Subject: Talking robot that teaches colours

Hello,

We supply toys to two large retail chains. Our best seller among first talking toys is ageing, and we'd like you to design its successor: a small toy robot on wheels, pushed and pulled by hand, for children from 18 months. The child holds any object against its belly. The robot says the object's colour and lights a matching picture. It should know eight colours, and each picture should stay unseen until it lights. Three coloured play pieces come with it, so that play can start at once.

The child picks one of three games on the robot. Head and arms should move by hand and stay where they are put. A light touch, under 1 N, must start a reading, and that touch must not tip the robot over. Parents want off, quiet and loud.

It must fit a box of 200 mm high, 160 mm wide and 120 mm deep inside, with the arms in any position; the play pieces are packed separately. All together, with cells, it may weigh 500 g. It runs on 4.5 V from ordinary household cells, which only a tool can reach, and draws no more than 1 W while it speaks with one picture lit. Colours must still be named rightly as the cells run down. Use is indoors and dry.

It must pass EN 71-1 for under-threes: nothing that comes loose may fit the 31.7 mm small-parts cylinder. We test with a 90 N pull on whatever a child can grip, a 110 N push on the belly, a 50 N finger push anywhere, and a 2 N m twist on head and arms at the end of their swing.

We expect 30,000 a year. The chains reopen our price every year, so this has to be a cheap product to make, and to keep making. Processes and suppliers are your choice.

Regards,
Purchasing

The designer's answer:

## What the brief comes down to

Nothing needs a motor. The hard parts are a sensor that a toddler can work with one hand, joints that hold a pose yet survive a 2 N m twist, and no loose small pieces. At 30,000 a year, moulds pay for themselves on every plastic piece that isn't flat. Price pressure then asks for simple two-plate moulds and few screw types.

The cases that size the structure:

- 110 N on the sensor, straight back
- 90 N up on the head
- 50 N on a button
- 2 N m at the neck and at each shoulder

## Choices that set the layout

| Question | Taken | Alternative | Why it loses |
|---|---|---|---|
| What starts a reading? | The sensor is a spring-loaded plunger that closes a switch | A separate "read" button | It needs a second hand while the first holds the object |
| How do pictures stay unseen? | Half-silvered sheet over a printed film, with eight lamps behind | Eight printed windows | They show when unlit |
| Which cells? | Three AAA, 34.5 g | Three AA, about 69 g | They add 35 g and make the bay 12 mm taller and 4 mm deeper, for playing time that the brief doesn't ask for |
| What holds a pose? | Greased O-ring, squeezed from 2 to 1.7 mm | Tight plastic fit | A 0.1 mm error changes the ring's squeeze by a third; in rigid plastic it makes the joint loose or stuck |
| What steadies two wheels? | Two small rollers under the floor | Moulded skids | 50 N on the middle button, 4 mm behind the axle, puts 50 × 4 / 18.5 = 11 N on the rear skid, or 3 N of drag at a friction of 0.3 |

The body parts into front and rear shells at the axle's plane. Axle, shoulder pegs and neck are laid in half-seats and trapped when the shells close, so none needs its own fastener.

## A light touch that doesn't tip it

The sensor sits 52.5 mm above the floor and the rear roller 18.5 mm behind the axle. With the budgeted 3.4 N of robot over the axle, tipping takes 3.4 × 18.5 / 52.5 = 1.2 N.

The spring gives about 0.2 N at rest and 0.12 N/mm. The switch needs 0.3 N and closes after 0.9 mm: 0.2 + 0.9 × 0.12 + 0.3 = 0.6 N, half of what tips the robot. Travel ends at 2 mm on a hard shoulder, 1.1 mm after the switch has closed.

Lamps, detector and window ride inside the plunger, so the board stays 10.4 mm behind the mouth however hard the child presses. Red, green and blue lamps light the object at about 35 degrees, and the detector looks through a 1.3 mm pinhole.

Gloss misses that pinhole only while the object tilts by less than 5 degrees, and a toddler won't hold it that straight. Two polarising films of 0.2 mm, glued to the baffle with their axes crossed, therefore cover the lamps' light and the pinhole. The window between them is cellulose acetate: strain in a PC one would let gloss past the films, and an acrylic one could splinter under a pencil.

The 110 N push runs from collar to cap to the retainer's nose. Two screws carry it to the light divider at 55 N each. The divider's four legs stand in the body's tub: each bears on 5.65 mm² round its pin's hole, so 110 / (4 × 5.65) = 4.9 MPa, low for ABS, which yields at about 40. That is bearing only: how far the tub's 1.7 mm floor bends round its 52 mm hole has still to be worked out.

## Neck and shoulders

The neck is a hollow spigot of 20 mm, half on each head shell, turning in a 2 mm collar plate; its 25 mm flange under that plate takes the 90 N pull. Its 16 mm bore passes six wires. Lugs under the neck stop it at 30 degrees each way; 2 N m at 24 mm is 83 N on one lug.

Each arm is screwed to a flanged acetal peg and swings from 45 degrees below level to 45 above. Two notches in the flange meet ribs in the shells: 2000 / (2 × 10.4) = 96 N each, on 3 × 2.25 mm, or 14 MPa. An 11 g arm needs at most 0.11 N × 51 mm = 5.6 N mm to stay up. The ring should give about 50, an estimate to be tested.

## Buttons and pictures

Three caps of 22 mm choose the games. Flanges of 24.5 mm keep them under the deck. A silicone mat closes each contact after 0.6 mm, and the cap lands on the board at 1.5 mm. A 50 N finger then bends the board between hangers 28.5 mm apart: 50 × 28.5 / 4 = 356 N mm on a section of 20 × 1.6² / 6 = 8.5 mm³, or 42 MPa, which FR4 carries easily, with a bending strength of about 340.

Behind the belly's sheet, an eight-cell divider keeps each lamp to its own picture. Sheet, film and divider sit on three keys at uneven angles, so none goes in the wrong way round.

## Pieces and processes

| Pieces | Material | Process | What it asks of the shape |
|---|---|---|---|
| Shells, face, ears, arms, covers, frame, divider, wheels, buttons, speaker clamp, door, shoulder plugs, nut and switch caps, tokens | ABS | Injection moulding | 2 mm outer walls on the shells, about 0.6 degrees of draft on tall faces, nothing that needs a slide |
| Roller carrier | ABS | Injection moulding, two slides | Pin eyes across the draw |
| Collar, shroud, baffle, cap, retainer | ABS | Injection moulding | Collar and cap gated where the guide's keyway clears the mark |
| Shoulder pegs, rollers | Acetal | Injection moulding | Cored hubs |
| Key mat | Silicone | Pressed onto carbon pills | Pockets for the pills |
| Mirror; picture film; sensor's window and polarising films | PC; PET; cellulose acetate | Die cutting | Flat; a straight edge on each polarising film, to set its axis |
| Battery contacts | Steel DC01, nickel finish | Stamping | Tag folded in place |
| Springs | Stainless 304 | Coiling | Closed ends |
| Axle | Steel C10C, zinc plated | Cold heading | Knurled ends |
| Four boards | FR4 | Etched; parts soldered on all but the buttons' board | Flat |

Bought: a 28 mm, 8 ohm speaker, slide switch, detector switch, O-rings, roller pins, connectors, cells, carbon pills, screws, a nut and a retaining washer.

## Power and wiring

The slide switch gives off, quiet and loud. A charge pump holds the lamps' supply at 5 V down to 1 V a cell, so that colour readings don't drift as the cells fade.

The controller limits the speaker's peak to 0.2 A, which costs a little loudness. With 0.25 A the robot would draw 1.02 W from fresh cells, which give up to about 4.8 V.

While the robot speaks, the 0.2 A peak averages 0.13 A, or 0.59 W. One picture lamp takes 17 mA, doubled by the pump: 0.15 W. The logic takes 20 mA: 0.09 W. Together that is 0.83 W at 4.5 V, and (0.13 + 0.034 + 0.02) × 4.8 = 0.88 W on fresh cells. The sensor's lamps must stay dark meanwhile: one of them would make it 1.05 W.

The five harnesses have plugs of 2, 3, 4, 6 and 7 ways, so none fits another's socket. The sensor's wires have a slack loop for its travel. The power leads run 160 mm from their fork to the plug, so the rear shell can lie beside the front one while it is plugged in.

## Building and opening it

1. Build the plunger, light box, head, arms, axle and rollers as groups.
2. Lay the belly frame face down. Stack mirror, film, light box and front shell on it, and screw them from inside.
3. Add the main board, rollers, axle, pegs and head; plug in the leads.
4. Close the rear shell with six screws, then fit arms, cells and door.
5. Calibrate the sensor on white.

Parents undo one captive screw to change cells. To change an arm, the glued shoulder plug has to be drilled out.

## Check against the brief

- **Box 200 × 160 × 120 mm:** met; 179.5 high, 138 wide, and 106 deep with the arms level and the head straight.
- **500 g:** to be weighed. The budget is 370 g with tokens, but the pieces add up to nearer 420 g.
- **Touch under 1 N, no tipping:** met by calculation for a tap, 0.6 N against 1.2 N. Missed for a slow push: the free wheels roll at about 0.3 × 3.4 × 1.5 / 22 = 0.07 N, so the remedy below is to be tested.
- **4.5 V, 1 W:** met by calculation, with 0.83 W at 4.5 V and 0.88 W on fresh cells; to be measured.
- **Eight colours, also on fading cells:** eight picture cells are there; naming is to be tested. The brief says any object, so glossy ones held at a tilt belong in that test. Each polarising film passes less than half the light, so under a quarter is left; whether that is enough, also for reading without a push, has to be tested. Polished metal returns little but gloss, so it may be named black. That stays open: the buyer has to say whether metal may be left out; if not, the sensor needs a second detector without a film, set where the gloss of an object held flat reaches it.
- **Pictures unseen until lit:** to be tested in bright rooms.
- **Three games; off, quiet, loud:** three buttons and a three-position switch provide for them; the games' software is still to be written.
- **Head and arms stay put:** to be tested.
- **Cells behind a tool:** met, by a screwed door.
- **Small parts:** the tokens pass at 43 to 46 mm, too wide for the 31.7 mm cylinder. Shoulder plugs and other small outside pieces rely on their joints, to be tested.
- **90, 110 and 50 N, 2 N m:** to be tested. I'd try the wheels' press fit and the neck lug first.
- **30,000 a year:** not shown yet. The processes suit it, but mould cycles and assembly time have to be worked out.
- **Cheap to make:** not costed. Soldering wire ends by hand is the labour to watch.
- **Rolling by hand, play pieces, indoor use:** met; two wheels and two rollers turn freely, there are three coloured tokens, and dry rooms ask for no seals.

Weak spots that stay open:

- A slow push can roll the robot away before the switch closes. While awake and not speaking, it is therefore also to blink a lamp and read whatever sends the light back; that software isn't written yet. If it proves unreliable, the axle needs a friction ring that holds the robot against more than 0.6 N.
- A button pressed on its edge has only about 0.4 mm left after its contact closes. The tolerances of cap, mat and board have to be added up against that before the moulds are cut.

design.py (build123d, millimetres) builds the pieces and their assembly, and ends with product, the parts list, where each made piece names the folder of its shop programs. Its other words: bodies: what moves as one, the first standing still; joins: how the copies of a body hold; joints: a tree, each at 0 in the pose drawn; holds_by: the pair that keeps a setting, or hand, or load; stops: copies that meet at the end of a range; followers: pushed along until they touch; rolls: how it runs on the floor; springs: their two ends; cables: drawn only; order: each copy with the way it comes from, and how far; show: about six seconds of the product at work; along: threaded on before the wire is fixed; beside: lies by the product; bends: pressed aside as the other moves; yearly: how many are made in a year; spec: the ratings, loads, sizes and flows of such a product; turn: leaves its place by turning. Part 1 of 3:

FILE: design.py
import functools
import math
from bisect import bisect
from itertools import accumulate

from build123d import *


# Bitsy Bot, a talking colour detector on free wheels. It faces -y; head and body each part into a front and a rear shell.
WALL, THIN, RIB = 2, 1.7, 1.3  # shells, inner walls, and ribs at their tips
DRAFT = 0.6
SLOPE = math.tan(math.radians(DRAFT))
LAP, LIP_IN, REBATE_IN, REBATE_DEPTH = 1.2, 1.05, 0.95, 1.4  # the front shell's lip lies in the rear shell's rebate
PLAY, LEAD_IN = 0.25, 0.3  # round pieces that move in a shell; on bores and spigots
FRONT, REAR = SIDES = (-1, 1)
FAR = 80  # beyond any shell

# Thread-forming screws and their bosses
SHELL_SCREW, SHELL_PILOT, SHELL_HOLE = 2.6, 2.1, 2.9
SHELL_BOSS, SHELL_WELL = 5.4, 5.5
SMALL_SCREW, SMALL_PILOT, SMALL_HOLE = 2.3, 1.8, 2.6
SMALL_BOSS, SMALL_WELL = 4.6, 4.9
SCREW_LENGTH, SHORT_SCREW_LENGTH, LONG_SCREW_LENGTH = 8, 6, 10
TUBE_WALL, TUBE_SOCKET = 1.5, 1

# Torso: half width, front depth and rear depth at the floor, the waist and the shoulders
TORSO_HALF_W = (55.5, 50, 37.5)
TORSO_FRONT = (46, 39.5, 39)
TORSO_REAR = (45.5, 41.5, 37.5)
TORSO_FULLNESS = {FRONT: 3.6, REAR: 4.6}  # 2 is an ellipse, 6 nearly square
TORSO_TOP, TORSO_EDGE_R = 104, 8
SADDLE_R, BACK_R = 85, 110  # the top rises toward the shoulders and falls toward the back
CHEST_DROP, CHEST_RUN = 6, 11
FLOOR_Z, FLOOR_EDGE_R = 1.5, 1.2
TORSO_RUN_ON = 6  # each half's skin runs on past the seam, and is trimmed
POD_X, POD_FACE_R = 69, 24.5
POD_BEVEL_X, POD_BEVEL_R, POD_EDGE_R = 63.5, 31.5, 3.5
POD_ROOT_X, POD_ROOT_R, POD_BLEND = 40, 34.5, 3
SHOULDER_Z = 88.5
STUB_R, STUB_X, STUB_ROOT_X, STUB_BLEND = 14.5, 48.5, 30, 1.5
BODY_SCREWS = [(s * x, z) for x, z in ((22, 84), (37, 52.5), (36, 14)) for s in SIDES]
BODY_SCREW_Y = -18  # where posts and tubes meet

# Wheels
WHEEL_R, WHEEL_FACE_X, WHEEL_SLOT_HALF = 22, 68.5, 13
DISH_R, DISH_X, WHEEL_EYE_R = 20.5, 64.5, 5
PETALS, PETAL_FROM, PETAL_TO = 8, 6, 18.5
PETAL_W, PETAL_DEPTH = 3.5, 1
AXLE_Z = WHEEL_R

# Axle, hubs and wheel wells
WHEEL_INNER_X, WHEEL_WALL = 57, 2.4
WELL_X, SADDLE_X = 54.5, 46
HUB_D, HUB_X = 7.5, SADDLE_X + PLAY
AXLE_D, AXLE_HALF, AXLE_CHAMFER = 3, 60, 0.3
AXLE_BEARING, AXLE_GRIP, KNURL_LENGTH = 3.2, 2.96, 6

# Two rollers in a carrier under the floor
ROLLER_D, ROLLER_W, ROLLER_Y = 10, 10, 18.5
PIN_D, PIN_LENGTH, PIN_GRIP = 2, 20, 1.98  # ISO 2338, and the eye that it is lightly pressed into
CARRIER_HALF_W, CARRIER_HALF_L, CARRIER_Z = 8, 26.5, 2
WING_X, WING_HALF_L, WING_Z = 13.5, 10, (3.8, 5.3)

# Head: a bowl under a crown, closed by the face and the back
HEAD_Y, HEAD_HALF_W = 4, 53.5
HEAD_BOTTOM, HEAD_WIDEST_Z, HEAD_TOP = 106, 160, 176.5
BOWL_FULLNESS, CROWN_R, TEMPLE_R = 2.2, 160, 6.5
HEAD_EDGE_R, HEAD_RUN_ON = {FRONT: 4, REAR: 11}, 20
HEAD_TAPER = {FRONT: (3.5, 2.5, 1), REAR: (1.5, 2.5, 1)}  # side, top and bottom draw in by this much
HEAD_END = {FRONT: (35.5, 120, 93, 260), REAR: (32.5, 140, 120, 250)}  # depth, its height, upright and level radius
HEAD_SCREWS = [(s * x, z) for x, z in ((28, 144), (13, 122)) for s in SIDES]
HEAD_SCREW_Y = -2

# Face: the lower part of an oval under an arched brow
CHEEK_HALF_W, CHEEK_H, CHEEK_FULLNESS = 44, 55.5, 2.3
CHIN_Z, BROW_Z, FACE_TOP = 116.5, 164, 169.5
FACE_CORNER_R, FACE_GAP = 2, 0.15
FACE_FLOOR_Y = -12
FACE_SEATS, FACE_SEAT_L = 9, 3  # ribs under each half of the plate's rim
FACE_SCREWS = [(s * x, y, z) for x, y, z in ((26, -13, 155), (23, -20, 132)) for s in SIDES]

# Neck
NECK_R = 27

# Its hollow spigot turns in a collar of the body, with a soft, greased O-ring 20 x 2 for about 0.1 N m of friction
NECK_TURN, NECK_CONE = 30, math.tan(math.radians(3))
NECK_FLOOR_Z, NECK_TOP_Z = 95.5, 120
SPIGOT_R, SEAT_R, NECK_FLANGE_R = 10, 14, 12.5
NECK_LUG_R, NECK_LUG_W, NECK_STOP_X = (22, 26.8), 6, 23
COLLAR_Z, COLLAR_HALF_W, COLLAR_WEB_Z = (91, 93), 17, 84
RING_CORD, RING_SQUEEZED = 2, 1.7
RAMP_H, RAMP_L, BORE_RAMP_ANGLE = 0.5, 3, 30  # lead-ins that press the ring and the buttons down as the shells close
NECK_FLANGE_Z = (87.5, COLLAR_Z[0] - RING_SQUEEZED)

# Ears and speaker; depths are along the ear's axis, from its face
EAR_X, EAR_Z, EAR_TILT = 53.5, 142, 14
EAR_R, EAR_EDGE_R, EAR_CROWN = 18.5, 3, 1
GRILLE, GRILLE_D = ((0, 1), (4, 8), (8, 16), (12, 16)), 1.4  # radius and count of each ring
EAR_FLANGE, EAR_FLANGE_W, EAR_FLANGE_H = (-11.5, -10), 30, 33
CLAW_AT, CLAW_LIP, GRILLE_T = 14.5, 4.3, 2.2
SPEAKER_D, SPEAKER_H, MAGNET_D = 28, 5, 16
SPEAKER_SEAT, SPEAKER_RIM = -2.6, 2.2

# Buttons
BUTTON_D, BUTTON_PITCH = 22, 28.5
BUTTON_PROUD, BUTTON_ROUND_R, BUTTON_EDGE_R = 3, 45, 1.3
BUTTON_XS = (-BUTTON_PITCH, 0, BUTTON_PITCH)

# Their deck, key mat and board
DECK_Z, DECK_HALF_W = (162.5, 164), 42.5
BUTTON_FOOT_Z, BUTTON_FLANGE_D, BUTTON_KEY_W, BUTTON_TRAVEL = 161, 24.5, 2, 1.5
STEM_BORE, STEM_FLAT, STEM_GRIP, DOME_SPIGOT_H = 2.6, 0.8, 0.1, 3  # each button is pushed on a spigot of its dome, whose flat clocks it
KEY_BOARD_L, KEY_BOARD_W, KEY_BOARD_Z = 80, 20, 155
KEY_NOTCH, KEY_REST_X, KEY_REST_H = 2, 38, 7
KEY_WIRE_X, KEY_WIRE_Y = 7, 8
MAT_L, MAT_W, MAT_T = 70, 13, 1
MAT_PRELOAD, PILL_GAP = 0.2, 0.6  # a key closes 0.9 before its button lands, or 0.4 if that is pressed on its edge
PILL_D, PILL_T, PILL_Z = 4, 0.5, PILL_GAP + MAT_PRELOAD
MAT_PEGS, MAT_PEG_D = [(s * 20, s * 4) for s in SIDES], 2
BOARD_T, THIN_BOARD_T, SENSOR_BOARD_T = 1.6, 1.2, 1

# Belly frame and mirror
BELLY_Z = 52.5
FRAME_HALF, OPENING_HALF, FRAME_FULLNESS = 42.5, 37, 2.3
FRAME_Y, MIRROR_Y = -49.5, -47
FRAME_EDGE_R, OPENING_EDGE_R = 1.5, 1.2

# The light box behind the mirror
MIRROR_T, FILM_T, MIRROR_HALF = 1, 0.3, FRAME_HALF - WALL - 0.4
BELLY_FLOOR_Y, BELLY_HOLE_D = -28, 52
FRAME_SCREW_HALF, FRAME_SCREW_ANGLE = 40, 30
PICTURES, DIVIDER_HALF, DIVIDER_Y, DIVIDER_WALL = 8, 37, -33, 1.2
LAMP_R, LAMP_PAD_R, LAMP_SLOT = 24, 17.5, (14, 27, 4.5)  # the slot: from, to, wide
BELLY_KEYS, BELLY_KEY_HALF, KEY_NOTCH_R, FORK_L = (75, 180, 300), 38.3, 1.8, 7  # at uneven angles: mirror, film and divider fit one way only
LEG_R, LEG_D, LEG_PIN_D, LEG_ANGLES = 34, 3.6, 2, (45, 135, 225, 300)  # and so does the divider in the body
LED_BOARD_D, LED_PIN_R, LED_PIN_ANGLE = 58, 26, 45  # the pin clocks the board
RETAINER_SCREW_X, RETAINER_EAR_W, RETAINER_T = 16.5, 11, 2.4

# Sensor
GUIDE_D, GUIDE_Y = 20, -48.5
SENSOR_D, SENSOR_Y, SENSOR_EDGE_R = 17.5, -52.5, 0.3
SHROUD_D, SHROUD_Y, APERTURE_D = 15, -52, 9

# Its plunger, optics, spring and trigger
PLUNGER_D, PLUNGER_BORE, PLUNGER_WALL, PLUNGER_KEY_W = 21, 18, 1.2, 1.6
PLUNGER_STEP_Y, CAP_Y, PLUNGER_TRAVEL, BORE_KEY_H = -44.5, -36, 2, 1.2
PLUNGER_END_Y, PANE_HOLE_D, GUIDE_PLAY = CAP_Y - PLUNGER_WALL, GUIDE_D + 0.4, 0.12
KEYWAY_DEPTH, GATE_W = 1.6, 1.4  # collar and cap are gated in line with the key, where the guide's keyway clears the marks
WINDOW_D, WINDOW_T, WINDOW_Y = 11, 1, -50.5
WINDOW_SEAT_D, LAMP_ROOM_D, LAMP_ROOM_H = WINDOW_D + 0.4, 13, 3
DETECTOR_Z, SENSOR_LAMP_Z, SENSOR_LAMP_PITCH = 1.5, -5.5, 1.1  # three lamps side by side light the object at 35 degrees
BAFFLE_BORE, BAFFLE_H, BAFFLE_SPOKE, BAFFLE_LEG_W = 3, 5.4, 1.2, 3
PINHOLE_D, BAFFLE_NOSE = 1.3, 1  # the detector sees a spot 3.5 across that each lamp lights whole; gloss misses it up to 5 degrees of tilt
SENSOR_BOARD_D, SENSOR_BOARD_Y = PLUNGER_BORE - 0.3, PLUNGER_STEP_Y + 2 * PLUNGER_WALL
BAFFLE_MOUTH_Y = SENSOR_BOARD_Y - BAFFLE_H
BAFFLE_BACK_Y = BAFFLE_MOUTH_Y + BAFFLE_NOSE + BAFFLE_SPOKE
POLARISER_T, PINHOLE_FILM = 0.2, (5, 3)  # crossed polarisers stop gloss at a greater tilt; the window between them must be free of strain
SENSOR_WIRE_R, SENSOR_WIRE_D = 6, 3
SPRING_D, SPRING_WIRE, SPRING_COILS, SPRING_FREE, SPRING_SEAT_Y = 17, 0.7, 4, 12, -25.8  # 0.2 N at rest, five times the plunger's weight
TRIGGER_W, TRIGGER_H, TRIGGER_TOP, TRIGGER_PIN_D = 5.8, 6, 10, 2.4
TRIGGER_STROKE = 2  # it closes at 0.7; the plunger takes up 0.2, and presses it by 1.8

# Main board, with JST PH sockets (2 mm pitch) on its rear face
MAIN_W, MAIN_H, MAIN_Y = 60, 42, -16
MAIN_SCREW_X, MAIN_SCREW_Z = 26, 17
SOCKET_PITCH, SOCKET_W, SOCKET_H = 2, 4.5, 6
SOCKET_FLOOR, PLUG_TOP = 1.2, 8
SOCKETS = {"speaker": (2, 16, 16), "power": (3, -14.5, -16), "buttons": (4, 4, 16),  # ways, and place on the board; no two are alike
           "lamps": (6, 12, -16), "sensor": (7, -12, 16)}
SOCKET_WAYS = [ways for ways, _, _ in SOCKETS.values()]

# Arms; u runs from the shoulder to the hand, v toward the front edge, w is the distance from the robot's middle
ARM_ANGLE, ARM_LENGTH, HAND_R, ARM_EDGE_R = 45, 51, 9.5, 5
ARM_OUT, ARM_OUT_AT_HAND, ARM_IN = 60, 59, 43.5
ARM_RIM = STUB_X + 0.3
ARM_STEP_AT, ARM_STEP_W, ARM_STEP_R = 23.5, 51.5, 8.5  # the round step beside the stub: its centre and radius
KNUCKLE_U, KNUCKLE_D, KNUCKLE_H = 47, 7, 2
BIG_HEAD, SMALL_HEAD = (11.5, 2.3, 1.5), (4.5, 1.5, 1)  # the mock screw heads: across, high, slot

# Their covers, and the pegs that they swing on with a soft, greased O-ring 12 x 2 for about 0.05 N m of friction
ARM_SWING, ARM_WALL, ARM_PARTING = 90, 1.8, 49.5
ARM_SLANT, ARM_IN_MIDDLE = 0.4, 46.5
COVER_SCREW_U, COVER_SEAT = 38, (49, 50.5)
COVER_RIB_US, COVER_RIB_ANGLES, COVER_RIB_L, COVER_RIB_T = (21, 30, 39, 48), (-35, 35), 3, 1  # along both edges, and round the hand
PEG_D, PEG_BORE, PEG_AF, PEG_END = 12, 8, 10.2, 53.5
PEG_FLANGE_R, PEG_NOTCH_R, PEG_FLANGE_T, STOP_W = 11.5, 9, 3, 3
PEG_FLANGE_X = STUB_X - WALL - RING_SQUEEZED
PEG_BACK_X, PEG_BACK_LOW = STUB_X - WALL - RING_CORD - PEG_FLANGE_T - 0.1, 3  # the wall behind the peg leaves room for the ring unsqueezed
PEG_SCREW_W, PLUG_SEAT, PLUG_STEM = 55, ARM_OUT - 0.6, 2

# Bay for three IEC LR03 (AAA) cells, and its door
CELL_D, CELL_LENGTH, CELL_PITCH = 10.3, 44.3, 11.2
BAY_Z, BAY_FLOOR_Y, BAY_HALF_L, SLOT_X = 41, 25.5, 24, 25.5
CELL_Y, DOOR_Y = BAY_FLOOR_Y + CELL_D / 2 + 0.1, BAY_FLOOR_Y + CELL_D + 0.4
DOOR_T, DOOR_W, DOOR_Z, DOOR_R, DOOR_SCREW_Z = 1.8, 58, (21, 68.5), 3, 63.5
TAB_X, TAB_W, TAB_L = 14, 8, 2.5
NUT_CAP_D, NUT_CAP_T = 7.2, 1.2
CONTACT_T, CONTACT_W, CONTACT_H, CONTACT_R = 0.46, 9.6, 10.2, 0.5  # 26 gauge strip
DIMPLE_D, DIMPLE_H = 2, 0.6
TAG_W, TAG_L, TAG_HOLE_D, TAG_HOLE_IN, TAG_BEND_R = 2.4, 7, 1, 1.4, 0.3
CELL_SPRING_D, CELL_SPRING_WIRE, CELL_SPRING_COILS, CELL_SPRING_FREE = 4.2, 0.45, 5, 7.5  # it bears within the 4.3 minus flat of IEC 60086-2
CELL_SPRING_L = 2 * (SLOT_X - CONTACT_T) - DIMPLE_H - CELL_LENGTH

# Power switch in the back: off, quiet, loud
SWITCH_Z, SWITCH_FACE_Y, SWITCH_PANEL_Y = 79, 28, 34.5
SWITCH_BODY, SWITCH_EAR_T, SWITCH_SCREW_X = (16, 7, 7.6), 0.5, 13
SWITCH_TRAVEL, SWITCH_KNOB = 2, 3
SWITCH_TAGS, SWITCH_POLE_Z = (-6, -2, 2, 6), 1.6  # each pole: off, common, quiet, loud
CAP_KNOB, CAP_PLATE, CAP_PLATE_Y = (5, 4.5), (15, 8), SWITCH_PANEL_Y - 0.1 - RIB

# A fork on the back of the bay takes the pull of the power leads
LEAD_D, LEAD_FORK_Y, LEAD_FORK_Z, LEAD_FORK_W = 1.1, 17, 52, 4

# Tokens, which lie beside the robot
TOKEN_D, HEX_AF, SQUARE_W = 45, 43, 46
TOKEN_T, TOKEN_RECESS, TOKEN_HOLE_D = 5, 1.2, 3.5
HEX_RECESS_D, BAND_W, SQUARE_BULGE = 25, 10.5, 2
TOKEN_EDGE_R, DISC_EDGE_R = 2.2, 4.4


# ---------------------------------------------------------------- forms

def block(x0, x1, y0, y1, z0, z1):
    return Solid.make_box(abs(x1 - x0), abs(y1 - y0), abs(z1 - z0), Plane((min(x0, x1), min(y0, y1), min(z0, z1))))


def half_space(side, y):
    return block(-FAR, FAR, y, y + side * FAR, -FAR, 3 * FAR)


def rib(x0, x1, z0, z1, tip, root):
    """A rib or pocket along y: these sizes at its tip, growing by the draft toward its root."""
    w, h, run = abs(x1 - x0), abs(z1 - z0), abs(root - tip)
    low, high = (0, run * SLOPE) if tip < root else (run * SLOPE, 0)
    corner = Plane((min(x0, x1) - low, min(tip, root), min(z0, z1) - low))
    return Solid.make_wedge(w + 2 * low, run, h + 2 * low, low - high, low - high, w + low + high, h + low + high, corner)


def along_y(x, y, z, way):
    return Plane((x, y, z), x_dir=(1, 0, 0), z_dir=(0, math.copysign(1, way), 0))


def boss(x, z, d, tip, root):
    """A boss or well along y: d at its tip, growing by the draft toward its root."""
    return Solid.make_cone(d / 2, d / 2 + abs(root - tip) * SLOPE, abs(root - tip), along_y(x, tip, z, root - tip))


def hole(x, z, d, y0, y1):
    """A cylinder along y."""
    return Solid.make_cylinder(d / 2, abs(y1 - y0), along_y(x, y0, z, y1 - y0))


def across(y, z, d, x0, x1):
    """A cylinder along x."""
    return Solid.make_cylinder(d / 2, x1 - x0, Plane((x0, y, z), x_dir=(0, 0, 1), z_dir=(1, 0, 0)))


def upright(x, y, d, z0, z1):
    """A cylinder along z."""
    return Solid.make_cylinder(d / 2, z1 - z0, Plane((x, y, z0)))


def pilot(x, z, d, mouth, end):
    """A cored hole for a thread-forming screw along y, with a lead-in: d where the thread grips, narrowing by the draft."""
    r, deep = (lambda at: d / 2 + SLOPE * (SCREW_LENGTH / 2 - at)), abs(end - mouth)
    return along_y(x, mouth, z, end - mouth) * turned([(0, 0), (r(0) + LEAD_IN, 0), (r(LEAD_IN), LEAD_IN), (r(deep), deep), (0, deep)])


def ramp(side, half_w, z):
    """The lead-in under a level plate's edge at the head's seam."""
    corners = [(0, RAMP_H), (2 * RAMP_L, -RAMP_H), (0, -RAMP_H)]
    return Solid.extrude(Face(Wire.make_polygon([(-half_w, HEAD_Y + side * y, z + rise) for y, rise in corners])), (2 * half_w, 0, 0))


def pad(w, z0, z1, r, tip, root):
    """A rounded panel or pocket along y, with draft."""
    grow = abs(root - tip) * SLOPE
    with BuildPart() as panel:
        with BuildSketch(along_y(0, root, (z0 + z1) / 2, tip - root)):
            RectangleRounded(w + 2 * grow, z1 - z0 + 2 * grow, r + grow)
        extrude(amount=abs(root - tip), taper=DRAFT)
    return panel.part


def turned(points, axis=Axis.Z):
    """A profile of (radius, distance along the axis), revolved; a third number rounds that corner."""
    corners = [p[1::-1] if axis == Axis.X else p[:2] for p in points]
    with BuildPart() as body:
        with BuildSketch(Plane.XZ if axis == Axis.Z else Plane.XY) as section:
            Polygon(*corners, align=None)
            for corner, point in zip(corners, points):
                if point[2:]:
                    fillet(section.vertices().sort_by_distance(corner)[0], point[2])
        revolve(axis=axis)
    return body.part


def tube(bore, outside, z0, z1):
    return turned([(bore / 2, z0), (outside / 2, z0), (outside / 2, z1), (bore / 2, z1)])


def dome(d, h):
    """A cap of a sphere on z = 0, with a short root under it."""
    with BuildPart() as cap:
        with BuildSketch(Plane.XZ):
            with BuildLine():
                TangentArc((0, h), (d / 2, 0), tangent=(1, 0))
                Polyline((d / 2, 0), (d / 2 - 1, -1), (0, -1), (0, h))
            make_face()
        revolve(axis=Axis.Z)
    return cap.part


def both(*shapes):
    """The shapes, and their mirror images on the robot's other side."""
    return [*shapes, *(s.mirror(Plane.YZ) for s in shapes)]


def lap(hull, length):
    """A half hull's face at the seam, drawn straight toward the rear."""
    seam = hull.faces().filter_by(Plane.XZ).sort_by(SortBy.AREA)[-1]
    return Solid.extrude(Pos(0, -LAP / 2, 0) * seam, (0, length + LAP / 2, 0))


def polar(radius, degrees):
    return radius * math.cos(math.radians(degrees)), radius * math.sin(math.radians(degrees))


def oval(half_w, half_h, fullness, turn):
    """The point of a superellipse in the direction turn."""
    c, s = math.cos(turn), math.sin(turn)
    r = (abs(c) ** fullness + abs(s) ** fullness) ** (-1 / fullness)
    return half_w * r * c, half_h * r * s


def loop(points):
    return Wire([Edge.make_spline(points, periodic=True, parameters=list(range(len(points) + 1)))])


def spaced(points, count, bend):
    """Places along a fine outline at even steps, where a radian of turn counts as the length bend."""
    ways = [b - a for a, b in zip(points, points[1:])]
    run = [0, *accumulate(b.length + bend * math.radians(a.get_angle(b)) for a, b in zip([ways[0], *ways], ways))]
    spots = [(min(bisect(run, s := run[-1] * k / count), len(ways)) - 1, s) for k in range(count + 1)]
    return [points[i] + ways[i] * ((s - run[i]) / (run[i + 1] - run[i])) for i, s in spots]


def set_in(grid, wall, closed):
    """Rings of points, each moved inward by wall, square to the surface that they lie on."""
    rings = []
    for k, ring in enumerate(grid):
        before, after = grid[max(k - 1, 0)], grid[min(k + 1, len(grid) - 1)]
        near = lambda i: ring[i % len(ring) if closed else min(max(i, 0), len(ring) - 1)]
        rings.append([p - (near(i + 1) - near(i - 1)).cross(after[i] - before[i]).normalized() * wall for i, p in enumerate(ring)])
    return rings


def levelled(points, way):
    level = sum(p.dot(way) for p in points) / len(points)
    return [p + way * (level - p.dot(way)) for p in points]


def rings_of(shares, reaches):
    """For each ring of a skin: its share of the side, its angle round the edge, and how far it reaches in over the end."""
    return [(s, 0, 0) for s in shares] + [(1, math.radians(a), 0) for a in range(18, 91, 18)] + [(1, math.pi / 2, d) for d in reaches]


def parabola(sizes, share):
    low, mid, top = sizes
    return low + (4 * mid - 3 * low - top) * share + (2 * low - 4 * mid + 2 * top) * share**2


# ---------------------------------------------------------------- body

def torso_top(side, x, y):
    """The height of the torso's top: a saddle between the shoulders that falls toward chest and back."""
    fall = CHEST_DROP * y * y / (y * y + CHEST_RUN**2) if side == FRONT else y * y / (2 * BACK_R)
    return TORSO_TOP + x * x / (2 * SADDLE_R) - fall * (y > 0) - 0.03 * y


def torso_skin(side, wall):
    """One half of the torso's outside, set in by wall: rounded squares that taper from floor to shoulders, and roll in over the top."""
    plan = spaced([Vector(*oval(1, 1, TORSO_FULLNESS[side], math.radians(a))) for a in range(181)], 20, 0.4)
    plan, grid = [Vector(1, -0.15), *plan, Vector(-1, -0.15)][::side], []
    for share, turn, reach in rings_of((-0.2, -0.05, 0.1, 0.25, 0.4, 0.54, 0.66, 0.76, 0.84, 0.91, 0.96, 1), (2.5, 5.5, 9, 13)):
        up, inset = share + math.sin(turn) * TORSO_EDGE_R / TORSO_TOP, TORSO_EDGE_R * (1 - math.cos(turn)) + reach
        half_w, depth = parabola(TORSO_HALF_W, up) - inset, parabola(TORSO_FRONT if side == FRONT else TORSO_REAR, up) - inset
        spots = [(half_w * p.X * (1 - 0.015 * p.Y), depth * p.Y) for p in plan]
        level = (reach / 13) ** 4
        tops = [torso_top(side, x, y) * (1 - level) + (TORSO_TOP - WALL) * level for x, y in spots]
        grid.append([Vector(x, side * y, share * (top - TORSO_EDGE_R) + TORSO_EDGE_R * math.sin(turn)) for (x, y), top in zip(spots, tops)])
    rings = [[Vector(p.X, -side * TORSO_RUN_ON, p.Z) if i in (0, len(ring) - 1) else p for i, p in enumerate(ring)] for ring in set_in(grid, wall, closed=False)]
    flank = Face.make_surface_from_array_of_points([levelled(rings[0], Axis.Z.direction), *rings[1:-1], levelled(rings[-1], Axis.Z.direction)], tol=0.002, min_deg=3)
    low, left, right, high = flank.edges().sort_by(Axis.Z)
    chords = [Edge.make_line(e @ 0, e @ 1) for e in (low, high)]
    return Solid(Shell([flank, Face(Wire([low, chords[0]])), Face(Wire([high, chords[1]])), Face(Wire([chords[0], left, chords[1], right]))]))


@functools.cache
def torso_hull(side, wall, past=0):
    """One half of the torso with its wheel pods and shoulder stubs, set in by wall, and run on past the seam."""
    seam_up = Rot(90 * (side + 1), 0, 0)
    pod = Pos(0, 0, AXLE_Z) * seam_up * turned([(0, POD_ROOT_X), (POD_ROOT_R - wall, POD_ROOT_X),
                                                (POD_BEVEL_R - wall, POD_BEVEL_X - 0.4 * wall, POD_EDGE_R - wall),
                                                (POD_FACE_R - 0.8 * wall, POD_X - 0.5 - 0.7 * wall), (DISH_R - wall, POD_X + 0.3 - wall),
                                                (0, POD_X + 0.3 - wall)], Axis.X)
    stub = Pos(0, 0, SHOULDER_Z) * seam_up * turned([(0, STUB_ROOT_X), (STUB_R - wall, STUB_ROOT_X), (STUB_R - wall, STUB_X + 1), (0, STUB_X + 1)], Axis.X)
    stub = stub.split(Plane((STUB_X - wall, 0, 0), z_dir=(-1, -side * SLOPE, 0)))
    kept = half_space(side, -side * past).split(Plane((0, 0, FLOOR_Z + wall), z_dir=(0, -side * SLOPE, 1)))
    with BuildPart() as hull:
        add([s & kept for s in (torso_skin(side, wall), *both(pod, stub))])
        if not wall:
            flank = lambda low, high: [e for e in hull.faces().filter_by(GeomType.BSPLINE).sort_by(SortBy.AREA)[-1].edges()
                                       if abs(e.center().X) > STUB_ROOT_X and abs(e.center().Y) > WALL and low < e.center().Z < high]
            fillet(flank(AXLE_Z, AXLE_Z + POD_ROOT_R), POD_BLEND)
            fillet(flank(SHOULDER_Z - STUB_R, TORSO_TOP), STUB_BLEND)
            fillet([e for e in hull.faces().sort_by(Axis.Z)[0].edges() if abs(e.center().Y) > WALL and abs(e.center().X) < POD_BEVEL_X], FLOOR_EDGE_R)
    return hull.part


def belly_wire(half, y):
    ring = loop([Vector(x, y, BELLY_Z + z) for x, z in (oval(half, half, FRAME_FULLNESS, math.radians(a)) for a in range(-90, 270, 10))]).edge()
    return Wire([ring.trim(0, 0.5), ring.trim(0.5, 1)])


def belly_prism(half, tip, root, slope=SLOPE):
    """The belly's rounded square along y: half wide at its tip, growing toward its root."""
    return Solid.make_loft([belly_wire(half, tip), belly_wire(half + abs(root - tip) * slope, root)], ruled=True)


FRAME_SCREW_X, FRAME_SCREW_Z = oval(FRAME_SCREW_HALF, FRAME_SCREW_HALF, FRAME_FULLNESS, math.radians(FRAME_SCREW_ANGLE))
FRAME_SCREWS = [(s * FRAME_SCREW_X, BELLY_Z + t * FRAME_SCREW_Z) for s in SIDES for t in SIDES]
LEGS = [(x, BELLY_Z + z) for x, z in (polar(LEG_R, a) for a in LEG_ANGLES)]
MAIN_SCREWS = [(s * MAIN_SCREW_X, BELLY_Z + t * MAIN_SCREW_Z) for s in SIDES for t in SIDES]
BELLY_POCKET_HALF, BELLY_BACK_Y = FRAME_HALF + 0.4, BELLY_FLOOR_Y + THIN


def peg_backing(side):
    """A wall across the shoulder's stub, with a lead-in; it holds the peg while the arm is pushed on and screwed."""
    wall = rib(PEG_BACK_X - RIB, PEG_BACK_X, SHOULDER_Z - PEG_BACK_LOW, SHOULDER_Z + STUB_R, side * WALL, side * STUB_R)
    return wall.split(Plane((PEG_BACK_X - RAMP_H, side * WALL, 0), z_dir=(-2, side, 0)))


def body_ribs(side):
    """What both body shells have inside: wheel wells, axle saddles, rails for the roller carrier, webs under the neck's collar, and the pegs' stops and backing."""
    end = side * FAR * 0.6
    well = rib(WELL_X, WELL_X + RIB, 0, AXLE_Z + POD_BEVEL_R, 0, end).cut(across(0, AXLE_Z, HUB_D + 1, 0, POD_X))
    saddle = rib(SADDLE_X - RIB, SADDLE_X, 0, AXLE_Z + 5, 0, end).cut(across(0, AXLE_Z, AXLE_BEARING, 0, POD_X))
    drafted = (abs(end) - WING_HALF_L) * SLOPE
    groove = rib(0, WING_X + 0.15 - drafted, -1, WING_Z[1] + 0.1 - drafted, end, -side)
    rail = rib(WING_X - 1.3, WING_X + 1.8, 0, WING_Z[1] + 1.5, 0, end).cut(groove)
    web_x = NECK_FLANGE_R + 0.5
    web = rib(web_x, web_x + RIB, COLLAR_WEB_Z, COLLAR_Z[0] + 1, *((HEAD_Y, end) if side == REAR else (0, BELLY_FLOOR_Y + 1)))
    stop = rib(PEG_BACK_X - RIB / 2, STUB_X - 1, SHOULDER_Z - STOP_W / 2, SHOULDER_Z + STOP_W / 2, side * (PEG_NOTCH_R + PLAY), side * STUB_R)
    return both(well, saddle, rail, web, stop, peg_backing(side))


def neck_collar(side):
    """The plate that the neck's spigot turns in, half in each shell; ramps under its bore and its seam ride up on the friction ring."""
    r, low, run = SPIGOT_R + 0.2, COLLAR_Z[0], 2 * RAMP_H / math.tan(math.radians(BORE_RAMP_ANGLE))
    bore = about_neck(-side, [(0, low - RAMP_H), (r + run, low - RAMP_H), (r, low + RAMP_H), (r, TORSO_TOP), (0, TORSO_TOP)])
    collar = rib(-COLLAR_HALF_W, COLLAR_HALF_W, *COLLAR_Z, HEAD_Y, FAR * 0.6 if side == REAR else BELLY_FLOOR_Y + 1)
    return collar.cut(bore, ramp(side, NECK_FLANGE_R, low))


def neck_stops():
    """Two wings on the rear collar; the lugs under the neck land flat on their slanted edges."""
    turn = Vector(0, 1, 0).rotate(Axis.Z, NECK_TURN)
    return both(rib(COLLAR_HALF_W - 1, NECK_STOP_X, *COLLAR_Z, HEAD_Y, FAR * 0.6).split(Plane(Vector(0, HEAD_Y, 0) + turn * NECK_LUG_W / 2, z_dir=turn)))


def body_openings(side):
    """Notches in the seam, for neck, pegs, wheels and roller carrier."""
    r = NECK_R + PLAY
    neck = upright(0, HEAD_Y, 2 * r, NECK_FLOOR_Z - 1, NECK_TOP_Z + FAR)
    if side == REAR:
        neck = neck.fuse(block(-r, r, -LAP, HEAD_Y, NECK_FLOOR_Z - 1, NECK_TOP_Z + FAR))
    peg = across(0, SHOULDER_Z, PEG_D + 0.3, STUB_X - WALL - 0.5, 2 * FAR)
    wheel = across(0, AXLE_Z, 2 * (WHEEL_R + 0.4), WHEEL_INNER_X - 0.6, 2 * FAR)
    slot = rib(WHEEL_INNER_X - 0.7, 2 * FAR, -FAR, AXLE_Z - WHEEL_SLOT_HALF, side * WHEEL_SLOT_HALF, -side * 2 * LAP)
    carrier = rib(-CARRIER_HALF_W - 0.1, CARRIER_HALF_W + 0.1, -FAR, WING_Z[1], side * (CARRIER_HALF_L + 0.2), -side * 2 * LAP)
    return [neck, carrier, *both(peg, wheel.fuse(slot))]


def lip_gaps():
    """The lip is left off where ribs reach the seam."""
    return [*both(block(SADDLE_X - RIB - 0.4, FAR, -LAP, 2 * LAP, 0, FLOOR_Z + 2 * WALL),
                  block(WELL_X - 0.4, WELL_X + RIB + 0.4, -LAP, 2 * LAP, 0, SHOULDER_Z - STUB_R - 5)), block(-WING_X - 2, WING_X + 2, -LAP, 2 * LAP, 0, AXLE_Z)]


def pilot_end(x, z, hull):
    """A pilot hole is cored down to the wall that its post stands on."""
    return min(p.Y for p, _ in hull.find_intersection_points(Axis((x, 0, z), (0, 1, 0)))) + 1.5


@functools.cache
def make_body_front():
    """Its tub takes the belly frame; posts behind it carry the main board and the rear shell's screws."""
    inside = torso_hull(FRONT, WALL, 2 * LAP)
    post_end = lambda x, z: BELLY_BACK_Y if z > AXLE_Z else pilot_end(x, z, inside)
    with BuildPart() as room:
        add(inside)
        add(belly_prism(BELLY_POCKET_HALF + THIN, BELLY_BACK_Y, -FAR * 0.7), mode=Mode.SUBTRACT)
        add([*body_ribs(FRONT), neck_collar(FRONT)], mode=Mode.SUBTRACT)
        add([boss(x, z, SHELL_BOSS, BODY_SCREW_Y, BELLY_FLOOR_Y + 1 if z > AXLE_Z else -FAR * 0.6) for x, z in BODY_SCREWS], mode=Mode.SUBTRACT)
        add([boss(x, z, SMALL_BOSS, MAIN_Y - BOARD_T, BELLY_FLOOR_Y + 1) for x, z in MAIN_SCREWS], mode=Mode.SUBTRACT)
    with BuildPart() as lip:
        add(lap(torso_hull(FRONT, LIP_IN), LAP))
        add(lip_gaps(), mode=Mode.SUBTRACT)
    with BuildPart() as shell:
        add(torso_hull(FRONT, 0))
        add(lip.part)
        add(room.part, mode=Mode.SUBTRACT)
        add(neck_collar(FRONT) & half_space(REAR, 0))
        add(belly_prism(BELLY_POCKET_HALF, BELLY_FLOOR_Y, -FAR * 0.7), mode=Mode.SUBTRACT)
        add(body_openings(FRONT), mode=Mode.SUBTRACT)
        through = [(0, BELLY_Z, BELLY_HOLE_D), *((x, z, SMALL_HOLE) for x, z in FRAME_SCREWS), *((x, z, LEG_PIN_D + 0.4) for x, z in LEGS)]
        add([hole(x, z, d, BELLY_FLOOR_Y - 1, BELLY_BACK_Y + 1) for x, z, d in through], mode=Mode.SUBTRACT)
        add([pilot(x, z, SHELL_PILOT, BODY_SCREW_Y, post_end(x, z)) for x, z in BODY_SCREWS], mode=Mode.SUBTRACT)
        add([pilot(x, z, SMALL_PILOT, MAIN_Y - BOARD_T, BELLY_BACK_Y) for x, z in MAIN_SCREWS], mode=Mode.SUBTRACT)
    return shell.part


def screw_tube(x, z, meets, end):
    """A rear shell's tube: its socket takes the front shell's post."""
    return boss(x, z, SHELL_WELL + 2 * TUBE_WALL, meets - TUBE_SOCKET, end)


def tube_holes(x, z, meets):
    r = SHELL_BOSS / 2 + 0.1
    socket = turned([(0, -TUBE_SOCKET), (r + LEAD_IN, -TUBE_SOCKET), (r, LEAD_IN - TUBE_SOCKET), (r, 0), (SHELL_HOLE / 2, 0), (SHELL_HOLE / 2, WALL),
                     (0, WALL)], Axis.Y)
    return [Pos(x, meets, z) * socket, boss(x, z, SHELL_WELL, meets + WALL, FAR * 0.7)]


# The cells lie across, top to bottom; the way that each one's plus points
CELL_ROWS = [(BAY_Z + CELL_PITCH, -1), (BAY_Z, 1), (BAY_Z - CELL_PITCH, -1)]
SINGLE_CONTACTS = [(-1, BAY_Z + CELL_PITCH), (1, BAY_Z - CELL_PITCH)]
BRIDGE_CONTACTS = [(1, BAY_Z + CELL_PITCH / 2), (-1, BAY_Z - CELL_PITCH / 2)]
CONTACTS = SINGLE_CONTACTS + BRIDGE_CONTACTS
BAY_HALF_H, NUT_Y, NUT_AF, NUT_T = 1.5 * CELL_PITCH, DOOR_Y - WALL, 5, 2  # ISO 4032 M2.5
NUT_CAP_Y = NUT_Y - NUT_T - 0.1 - NUT_CAP_T


def bay_pocket():
    """The room for the cells, with ribs between them and T-slots for the contacts."""
    top = DOOR_Y + 1
    with BuildPart() as pocket:
        add(rib(-BAY_HALF_L, BAY_HALF_L, BAY_Z - BAY_HALF_H, BAY_Z + BAY_HALF_H, BAY_FLOOR_Y, top))
        add([block(-BAY_HALF_L + 5, BAY_HALF_L - 5, BAY_FLOOR_Y, BAY_FLOOR_Y + 2.6, z - 0.6, z + 0.6) for z in (BAY_Z - CELL_PITCH / 2, BAY_Z + CELL_PITCH / 2)],
            mode=Mode.SUBTRACT)
        for places, w in ((SINGLE_CONTACTS, CONTACT_W), (BRIDGE_CONTACTS, CONTACT_W + CELL_PITCH)):
            for s, z in places:
                add(rib(s * (SLOT_X - CONTACT_T - 0.15), s * SLOT_X, z - w / 2 - 0.1, z + w / 2 + 0.1, BAY_FLOOR_Y, top))
                add(rib(s * (BAY_HALF_L - 1), s * (SLOT_X - 0.3), z - w / 2 + 1, z + w / 2 - 1, BAY_FLOOR_Y, top))
    return pocket.part


def tab_slots():
    """The door's two tabs hook through the bottom of its seat."""
    return [block(x - TAB_W / 2 - 0.2, x + TAB_W / 2 + 0.2, DOOR_Y - THIN - 1, DOOR_Y + DOOR_T + 0.1, DOOR_Z[0] - TAB_L - 1, DOOR_Z[0] + 0.6)
            for x in (-TAB_X, TAB_X)]


SWITCH_DISH = (2 * SWITCH_TRAVEL + CAP_KNOB[0] + 7, SWITCH_Z - 4.6, SWITCH_Z + 4.6)


@functools.cache
def make_body_rear():
    """With the battery bay, the power switch's dish, the leads' fork and six screw wells."""
    back, (dish_w, dish_low, dish_high) = FAR * 0.6, SWITCH_DISH
    with BuildPart() as room:
        add(torso_hull(REAR, WALL, LAP))
        add(lap(torso_hull(REAR, REBATE_IN), REBATE_DEPTH))
        add([*body_ribs(REAR), neck_collar(REAR), *neck_stops()], mode=Mode.SUBTRACT)
        add([screw_tube(x, z, BODY_SCREW_Y, back) for x, z in BODY_SCREWS], mode=Mode.SUBTRACT)
        add(pad(DOOR_W + 2 * THIN + 0.3, DOOR_Z[0] - THIN - 0.15, DOOR_Z[1] + THIN + 0.15, DOOR_R + THIN, DOOR_Y - THIN, back), mode=Mode.SUBTRACT)
        add(pad(2 * (SLOT_X + THIN), BAY_Z - BAY_HALF_H - THIN, BAY_Z + BAY_HALF_H + THIN, 1.5, BAY_FLOOR_Y - THIN, DOOR_Y - 1), mode=Mode.SUBTRACT)
        add(boss(0, DOOR_SCREW_Z, 9, NUT_CAP_Y, DOOR_Y - 1), mode=Mode.SUBTRACT)
        add(pad(dish_w + 2 * THIN, dish_low - THIN, dish_high + THIN, 3 + THIN, SWITCH_PANEL_Y, back), mode=Mode.SUBTRACT)
        add(both(boss(SWITCH_SCREW_X, SWITCH_Z, SMALL_BOSS, SWITCH_FACE_Y, back)), mode=Mode.SUBTRACT)
        prong = rib(LEAD_D / 2 + 0.1, LEAD_D / 2 + 0.1 + RIB, LEAD_FORK_Z - LEAD_FORK_W / 2, LEAD_FORK_Z + LEAD_FORK_W / 2, LEAD_FORK_Y, BAY_FLOOR_Y - 1)
        add(both(prong.split(Plane((LEAD_D, LEAD_FORK_Y, 0), z_dir=(2, 1, 0)))), mode=Mode.SUBTRACT)
    with BuildPart() as shell:
        add(torso_hull(REAR, 0))
        add(room.part, mode=Mode.SUBTRACT)
        add([screw_tube(x, z, BODY_SCREW_Y, back) & half_space(FRONT, 0) for x, z in BODY_SCREWS])
        add(body_openings(REAR), mode=Mode.SUBTRACT)
        add([h for x, z in BODY_SCREWS for h in tube_holes(x, z, BODY_SCREW_Y)], mode=Mode.SUBTRACT)
        # battery bay, door seat, and the nut's pocket
        add([pad(DOOR_W + 0.3, DOOR_Z[0] - 0.15, DOOR_Z[1] + 0.15, DOOR_R + 0.15, DOOR_Y, back), bay_pocket()], mode=Mode.SUBTRACT)
        add(tab_slots(), mode=Mode.SUBTRACT)
        add([block(s * (SLOT_X - 1.1), s * SLOT_X, BAY_FLOOR_Y - THIN - 1, BAY_FLOOR_Y, z - TAG_W / 2 - 0.2, z + TAG_W / 2 + 0.2) for s, z in CONTACTS],
            mode=Mode.SUBTRACT)
        with BuildSketch(along_y(0, NUT_Y, DOOR_SCREW_Z, FRONT)):
            RegularPolygon(NUT_AF / 2 + 0.08, 6, major_radius=False)
        extrude(amount=NUT_Y - NUT_CAP_Y, taper=-DRAFT, mode=Mode.SUBTRACT)
        add([hole(0, DOOR_SCREW_Z, 2.9, NUT_Y, DOOR_Y), hole(0, DOOR_SCREW_Z, 5.6, DOOR_Y - 0.6, DOOR_Y)], mode=Mode.SUBTRACT)
        # the power switch's dish and slot
        add(pad(dish_w, dish_low, dish_high, 3, SWITCH_PANEL_Y + THIN, back), mode=Mode.SUBTRACT)
        slot_x, slot_z = CAP_KNOB[0] / 2 + SWITCH_TRAVEL + 2 * PLAY, CAP_KNOB[1] / 2 + PLAY
        add(block(-slot_x, slot_x, SWITCH_PANEL_Y - 1, DOOR_Y + 1, SWITCH_Z - slot_z, SWITCH_Z + slot_z), mode=Mode.SUBTRACT)
        add(both(pilot(SWITCH_SCREW_X, SWITCH_Z, SMALL_PILOT, SWITCH_FACE_Y, SWITCH_PANEL_Y + 1)), mode=Mode.SUBTRACT)
    return shell.part


def make_battery_door():
    """Two tabs below, a captive screw above."""
    with BuildPart() as door:
        with BuildSketch(along_y(0, DOOR_Y, sum(DOOR_Z) / 2, REAR)):
            RectangleRounded(DOOR_W, DOOR_Z[1] - DOOR_Z[0], DOOR_R)
        extrude(amount=DOOR_T)
        add([block(x - TAB_W / 2, x + TAB_W / 2, DOOR_Y, DOOR_Y + DOOR_T - 0.1, DOOR_Z[0] - TAB_L, DOOR_Z[0] + 1) for x in (-TAB_X, TAB_X)])
        chamfer(door.edges().filter_by(Axis.X).group_by(Axis.Z)[0].group_by(Axis.Y)[-1], 0.8)
        add(hole(0, DOOR_SCREW_Z, 8.4, DOOR_Y + DOOR_T, DOOR_Y + DOOR_T + 1.2))
        add([hole(0, DOOR_SCREW_Z, 5.8, DOOR_Y + DOOR_T, FAR), hole(0, DOOR_SCREW_Z, 2.9, 0, FAR)], mode=Mode.SUBTRACT)
    return door.part


def make_nut_cap():
    """Shuts the nut's pocket, so that the screw can't push the nut out."""
    with BuildPart() as cap:
        Cylinder(NUT_CAP_D / 2, NUT_CAP_T, align=(Align.CENTER, Align.CENTER, Align.MAX))
        with BuildSketch():
            RegularPolygon(NUT_AF / 2, 6, major_radius=False)
        extrude(amount=NUT_CAP_T)
        Cylinder(SHELL_HOLE / 2, 2 * NUT_CAP_T, mode=Mode.SUBTRACT)
    return cap.part


SINGLE_DIMPLES, BRIDGE_DIMPLES = [0], [-CELL_PITCH / 2, CELL_PITCH / 2]
TAG_BEND_LENGTH = math.pi / 2 * (TAG_BEND_R + CONTACT_T / 2)


def flat_contact(dimples):
    """A battery contact as it is stamped, flat on z = 0; x runs out of the bay."""
    with BuildPart() as plate:
        with BuildSketch():
            RectangleRounded(CONTACT_H, CONTACT_W + max(dimples) - min(dimples), CONTACT_R)
            with Locations((-CONTACT_H / 2, 0)):
                RectangleRounded(2 * TAG_L, TAG_W, CONTACT_R)
            with Locations((-CONTACT_H / 2 - TAG_L + TAG_HOLE_IN, 0)):
                Circle(TAG_HOLE_D / 2, mode=Mode.SUBTRACT)
        extrude(amount=CONTACT_T)
        for lift, mode in ((CONTACT_T, Mode.ADD), (0, Mode.SUBTRACT)):
            with Locations(*((0, y, lift) for y in dimples)):
                Cone(DIMPLE_D / 2 + DIMPLE_H, DIMPLE_D / 2, DIMPLE_H, align=(Align.CENTER, Align.CENTER, Align.MIN), mode=mode)
    return plate.part


def contact(dimples):
    """Once it is in its slot, its tag is folded over behind the bay's floor, and holds it there."""
    flat, bend_x = flat_contact(dimples), -CONTACT_H / 2 - THIN
    bend = Axis((bend_x, 0, -TAG_BEND_R), (0, -1, 0))
    leg = Pos(TAG_BEND_LENGTH, 0) * flat.split(Plane.YZ.offset(bend_x - TAG_BEND_LENGTH), Keep.BOTTOM)
    with BuildPart() as folded:
        add(flat)
        split(bisect_by=Plane.YZ.offset(bend_x))
        revolve(folded.faces().sort_by(Axis.X)[0], axis=bend, revolution_arc=90)
        add(leg.rotate(bend, 90))
    return folded.part


def make_single_contact():
    return contact(SINGLE_DIMPLES)


def make_bridge_contact():
    return contact(BRIDGE_DIMPLES)


def make_cell_spring():
    """The room that the coil takes with the cell in place."""
    return tube(CELL_SPRING_D - 2 * CELL_SPRING_WIRE, CELL_SPRING_D, 0, CELL_SPRING_L)


def make_switch_cap():
    """A knob on a plate that hides the slot; its socket sits over the switch's slider, and the shell keeps it there."""
    plate_y, socket, grip = CAP_PLATE_Y, SWITCH_KNOB + 2 * RIB, SWITCH_KNOB / 2 + 0.07
    with BuildPart() as cap:
        add(block(-CAP_PLATE[0] / 2, CAP_PLATE[0] / 2, plate_y, plate_y + RIB, -CAP_PLATE[1] / 2, CAP_PLATE[1] / 2))
        add(pad(CAP_KNOB[0] - 0.1, -CAP_KNOB[1] / 2, CAP_KNOB[1] / 2, 0.8, SWITCH_PANEL_Y + 3.8, plate_y + RIB))
        add(pad(socket, -socket / 2, socket / 2, 0.8, SWITCH_FACE_Y + 0.2, plate_y))
        add([rib(-1, 1, -0.8, 0.8, SWITCH_PANEL_Y + 2.4, plate_y), block(-grip, grip, SWITCH_FACE_Y + 2.2, plate_y, -grip, grip),
             rib(-grip - 0.15, grip + 0.15, -grip - 0.15, grip + 0.15, SWITCH_FACE_Y + 2.2, SWITCH_FACE_Y)], mode=Mode.SUBTRACT)
    return cap.part

# ---------------------------------------------------------------- wheels

def make_wheel():
    """About z, which is the distance from the robot's middle."""
    rise = (WHEEL_FACE_X - DISH_X) / (DISH_R - WHEEL_EYE_R)
    under = lambda r: DISH_X + (r - WHEEL_EYE_R) * rise - WHEEL_WALL
    length, middle = PETAL_TO - PETAL_FROM, (PETAL_TO + PETAL_FROM) / 2
    scoop_r = (PETAL_W**2 / 4 + PETAL_DEPTH**2) / (2 * PETAL_DEPTH)
    with BuildPart() as scoop:
        with BuildSketch():
            Ellipse(length / 2 * scoop_r / (PETAL_W / 2), scoop_r)
            split(bisect_by=Plane.XZ)
        revolve(axis=Axis.X)
    with BuildPart() as wheel:
        with BuildSketch(Plane.XZ) as section:
            with BuildLine():
                eye = TangentArc((0, DISH_X + 0.8), (WHEEL_EYE_R, DISH_X), tangent=(1, 0))
                rim = [(DISH_R, WHEEL_FACE_X), (WHEEL_R - 0.15, WHEEL_FACE_X), (WHEEL_R, WHEEL_INNER_X), (WHEEL_R - WALL, WHEEL_INNER_X)]
                back = [(WHEEL_R - WALL - 0.15, under(WHEEL_R - WALL)), (HUB_D / 2 + 0.2, under(HUB_D / 2 + 1)), (HUB_D / 2, HUB_X)]
                mouth = [(AXLE_D / 2 + 0.5, HUB_X), (AXLE_D / 2 + 0.1, HUB_X + 0.6), (AXLE_D / 2, AXLE_HALF - KNURL_LENGTH - 0.4)]
                grip = [(AXLE_GRIP / 2, AXLE_HALF - KNURL_LENGTH), (AXLE_GRIP / 2, AXLE_HALF), (1, AXLE_HALF), (0.95, AXLE_HALF + 2.5)]
                Polyline(eye @ 1, *rim, *back, *mouth, *grip, (0, AXLE_HALF + 2.5), eye @ 0)
            make_face()
            fillet(section.vertices().group_by(Axis.Y)[-1].sort_by(Axis.X)[-1], 0.8)
        revolve(axis=Axis.Z)
        on_dish = Pos(middle, 0, under(middle) + WHEEL_WALL) * Rot(0, -math.degrees(math.atan(rise)), 0)
        petal = on_dish * Pos(0, 0, scoop_r - PETAL_DEPTH) * Rot(90, 0, 0) * scoop.part
        with PolarLocations(0, PETALS):
            add(petal, mode=Mode.SUBTRACT)
    return wheel.part


def make_axle():
    # the knurl at each end stands 0.1 proud and bites into the hub; it is drawn plain
    with BuildPart() as axle:
        Cylinder(AXLE_D / 2, 2 * AXLE_HALF)
        chamfer(axle.edges().filter_by(GeomType.CIRCLE), AXLE_CHAMFER)
    return axle.part


def make_roller():
    """A crowned tread on a thin web."""
    r, half, bore = ROLLER_D / 2, ROLLER_W / 2, PIN_D / 2 + 0.1
    with BuildPart() as roller:
        with BuildSketch(Plane.XZ):
            Polygon((bore, 0), (r, 0), (r - 0.1, half - 0.6), (r - 0.5, half - 0.2), (r - 1.3, half - 0.2), (r - 1.4, 1.2), (bore + 1.3, 1.2),
                    (bore + 1.2, half), (bore + 0.06, half), align=None)
            mirror(about=Plane.XZ)
        revolve(axis=Axis.Z)
    return roller.part


def pin_eyes():
    """The holes for the rollers' pins in one side of the carrier, with their lead-ins."""
    r, inner, mouth = PIN_GRIP / 2, ROLLER_W / 2, CARRIER_HALF_W
    eye = turned([(0, inner), (r, inner), (r, mouth - 0.4), (r + LEAD_IN, mouth), (0, mouth)], Axis.X)
    return [Pos(0, s * ROLLER_Y, ROLLER_D / 2) * eye for s in SIDES]


def make_roller_carrier():
    """Two hoods for the rollers, with eyes that their pins are pressed through; its wings slide into rails in the body's floor, which also trap the pins."""
    ends, top, pocket_half = (-ROLLER_Y, ROLLER_Y), WING_Z[1], ROLLER_W / 2 + PLAY
    with BuildPart() as carrier:
        with BuildSketch(Plane.XY.offset(CARRIER_Z)):
            RectangleRounded(2 * CARRIER_HALF_W, 2 * CARRIER_HALF_L, 1)
        extrude(amount=top - CARRIER_Z)
        with BuildSketch(Plane.XY.offset(WING_Z[0])):
            RectangleRounded(2 * WING_X, 2 * WING_HALF_L, 1)
        extrude(amount=top - WING_Z[0])
        add(block(-CARRIER_HALF_W + THIN, CARRIER_HALF_W - THIN, -WING_HALF_L, WING_HALF_L, WING_Z[0], top), mode=Mode.SUBTRACT)
        hoods = [(ROLLER_D / 2 + 0.6 + RIB, pocket_half + RIB, Mode.ADD), (PIN_D / 2 + THIN, CARRIER_HALF_W, Mode.ADD), (ROLLER_D / 2 + 0.6, pocket_half, Mode.SUBTRACT)]
        for r, half, mode in hoods:
            for y in ends:
                foot = WING_Z[0] if mode == Mode.ADD else 0
                hood = across(y, ROLLER_D / 2, 2 * r, -half, half).split(Plane.XY.offset(ROLLER_D / 2)).fuse(block(-half, half, y - r, y + r, foot, ROLLER_D / 2))
                for s in SIDES:
                    hood = hood.split(Plane((s * (half - 0.01), 0, ROLLER_D / 2 - 4), z_dir=(-s, 0, -SLOPE)))
                add(hood, mode=mode)
        add(both(*pin_eyes()), mode=Mode.SUBTRACT)
    return carrier.part


# ---------------------------------------------------------------- head

def head_depth(side, x, z):
    """How far the face or the back stands from the head's seam."""
    depth, height, upright_r, level_r = HEAD_END[side]
    return math.sqrt((level_r - upright_r + math.sqrt(upright_r**2 - (z - height) ** 2)) ** 2 - x * x) - level_r + depth


def closed_outline(half):
    return half + [Vector(-p.X, p.Y, p.Z) for p in half[-2:0:-1]]


@functools.cache
def head_outline():
    """The head at its seam: bowl, temple and crown."""
    centre_x = HEAD_HALF_W - TEMPLE_R
    lean = math.asin(centre_x / (CROWN_R - TEMPLE_R))
    centre_z = HEAD_TOP - CROWN_R + (CROWN_R - TEMPLE_R) * math.cos(lean)
    bowl = [Vector(x, 0, HEAD_WIDEST_Z + z) for x, z in (oval(HEAD_HALF_W, HEAD_WIDEST_Z - HEAD_BOTTOM, BOWL_FULLNESS, math.radians(a)) for a in range(-90, 1))]
    temple = [Vector(centre_x + TEMPLE_R * math.cos(a), 0, centre_z + TEMPLE_R * math.sin(a)) for a in ((math.pi / 2 - lean) * k / 20 for k in range(20))]
    crown = [Vector(CROWN_R * math.sin(a), 0, HEAD_TOP - CROWN_R + CROWN_R * math.cos(a)) for a in (lean * k / 40 for k in range(40, -1, -1))]
    return closed_outline(spaced(bowl + temple + crown, 26, 8))


def head_point(side, p, share, turn, reach):
    """A point of the seam's outline, carried along the side, round the edge and in over the end."""
    edge_r, (in_side, in_top, in_bottom) = HEAD_EDGE_R[side], HEAD_TAPER[side]
    along = share + math.sin(turn) * edge_r / (head_depth(side, p.X, p.Z) - edge_r)
    draw, inset = 0.4 * along + 0.6 * along**2, edge_r * (1 - math.cos(turn)) + reach
    top, bottom = HEAD_TOP - inset - in_top * draw, HEAD_BOTTOM + inset + in_bottom * draw
    x = p.X * (1 - (inset + in_side * draw + 0.07 * reach**2 * (side == REAR)) / HEAD_HALF_W)
    z = bottom + (p.Z - HEAD_BOTTOM) * (top - bottom) / (HEAD_TOP - HEAD_BOTTOM)
    return Vector(x, HEAD_Y + side * (share * (head_depth(side, x, z) - edge_r if share > 0 else HEAD_RUN_ON) + edge_r * math.sin(turn)), z)


def head_skin(side, wall):
    """One half of the head's outside, set in by wall."""
    shares = (-0.3, 0, 0.25, 0.46, 0.64, 0.79, 0.91, 1) if side == FRONT else [k / 7 for k in range(-2, 8)]
    reaches = (1.5, 3.5, 6.5, 10, 14, 18, 22) if side == FRONT else [1.5 * k for k in range(2, 10)]
    outline, grid = head_outline() if side == FRONT else [head_outline()[0], *head_outline()[:0:-1]], []
    for share, turn, reach in rings_of(shares, reaches):
        ring, level = [head_point(side, p, share, turn, reach) for p in outline], (reach / reaches[-1]) ** 3 * (side == REAR)
        grid.append([p + (q - p) * level for p, q in zip(ring, levelled(ring, Axis.Y.direction))])
    rings = set_in(grid, wall, closed=True)
    return Solid.make_loft([loop(r) for r in (levelled(rings[0], Axis.Y.direction), *rings[1:-1], levelled(rings[-1], Axis.Y.direction))])


def about_neck(side, points):
    return Pos(0, HEAD_Y, 0) * Rot(0, 0, -90 * side) * turned(points)


@functools.cache
def head_hull(side, wall, past=0):
    """One half of the head with its neck, set in by wall, and run on past the seam."""
    seat = lambda r: COLLAR_Z[1] + SPIGOT_R * SLOPE + (r - SPIGOT_R) * NECK_CONE + wall
    neck = about_neck(side, [(0, seat(SPIGOT_R / 2)), (SPIGOT_R / 2, seat(SPIGOT_R / 2)), (SEAT_R, seat(SEAT_R)), (NECK_R - wall, NECK_FLOOR_Z + 0.85 * wall),
                             (NECK_R - wall, NECK_TOP_Z), (0, NECK_TOP_Z)])
    with BuildPart() as hull:
        add([s & half_space(side, HEAD_Y - side * past) for s in (head_skin(side, wall), neck)])
    return hull.part


def spigot(side):
    """Half of the neck's journal and flange."""
    low, high = NECK_FLANGE_Z
    top = lambda r: high - (r - SPIGOT_R - RING_CORD / 2) * NECK_CONE
    with BuildPart() as piece:
        add(about_neck(side, [(0, low - 1), (NECK_FLANGE_R, low - 1), (NECK_FLANGE_R, top(NECK_FLANGE_R)), (SPIGOT_R, top(SPIGOT_R)),
                              (SPIGOT_R, COLLAR_Z[1] + 1), (0, COLLAR_Z[1] + 1)]))
        add(half_space(side, HEAD_Y).split(Plane((0, HEAD_Y, low), z_dir=(0, -side * SLOPE, 1))), mode=Mode.INTERSECT)
    return piece.part


def neck_lugs(side):
    """Halves of the two stop lugs under the neck."""
    return both(rib(*NECK_LUG_R, COLLAR_Z[0] - 0.2, NECK_FLOOR_Z + 0.5, HEAD_Y + side * NECK_LUG_W / 2, HEAD_Y))
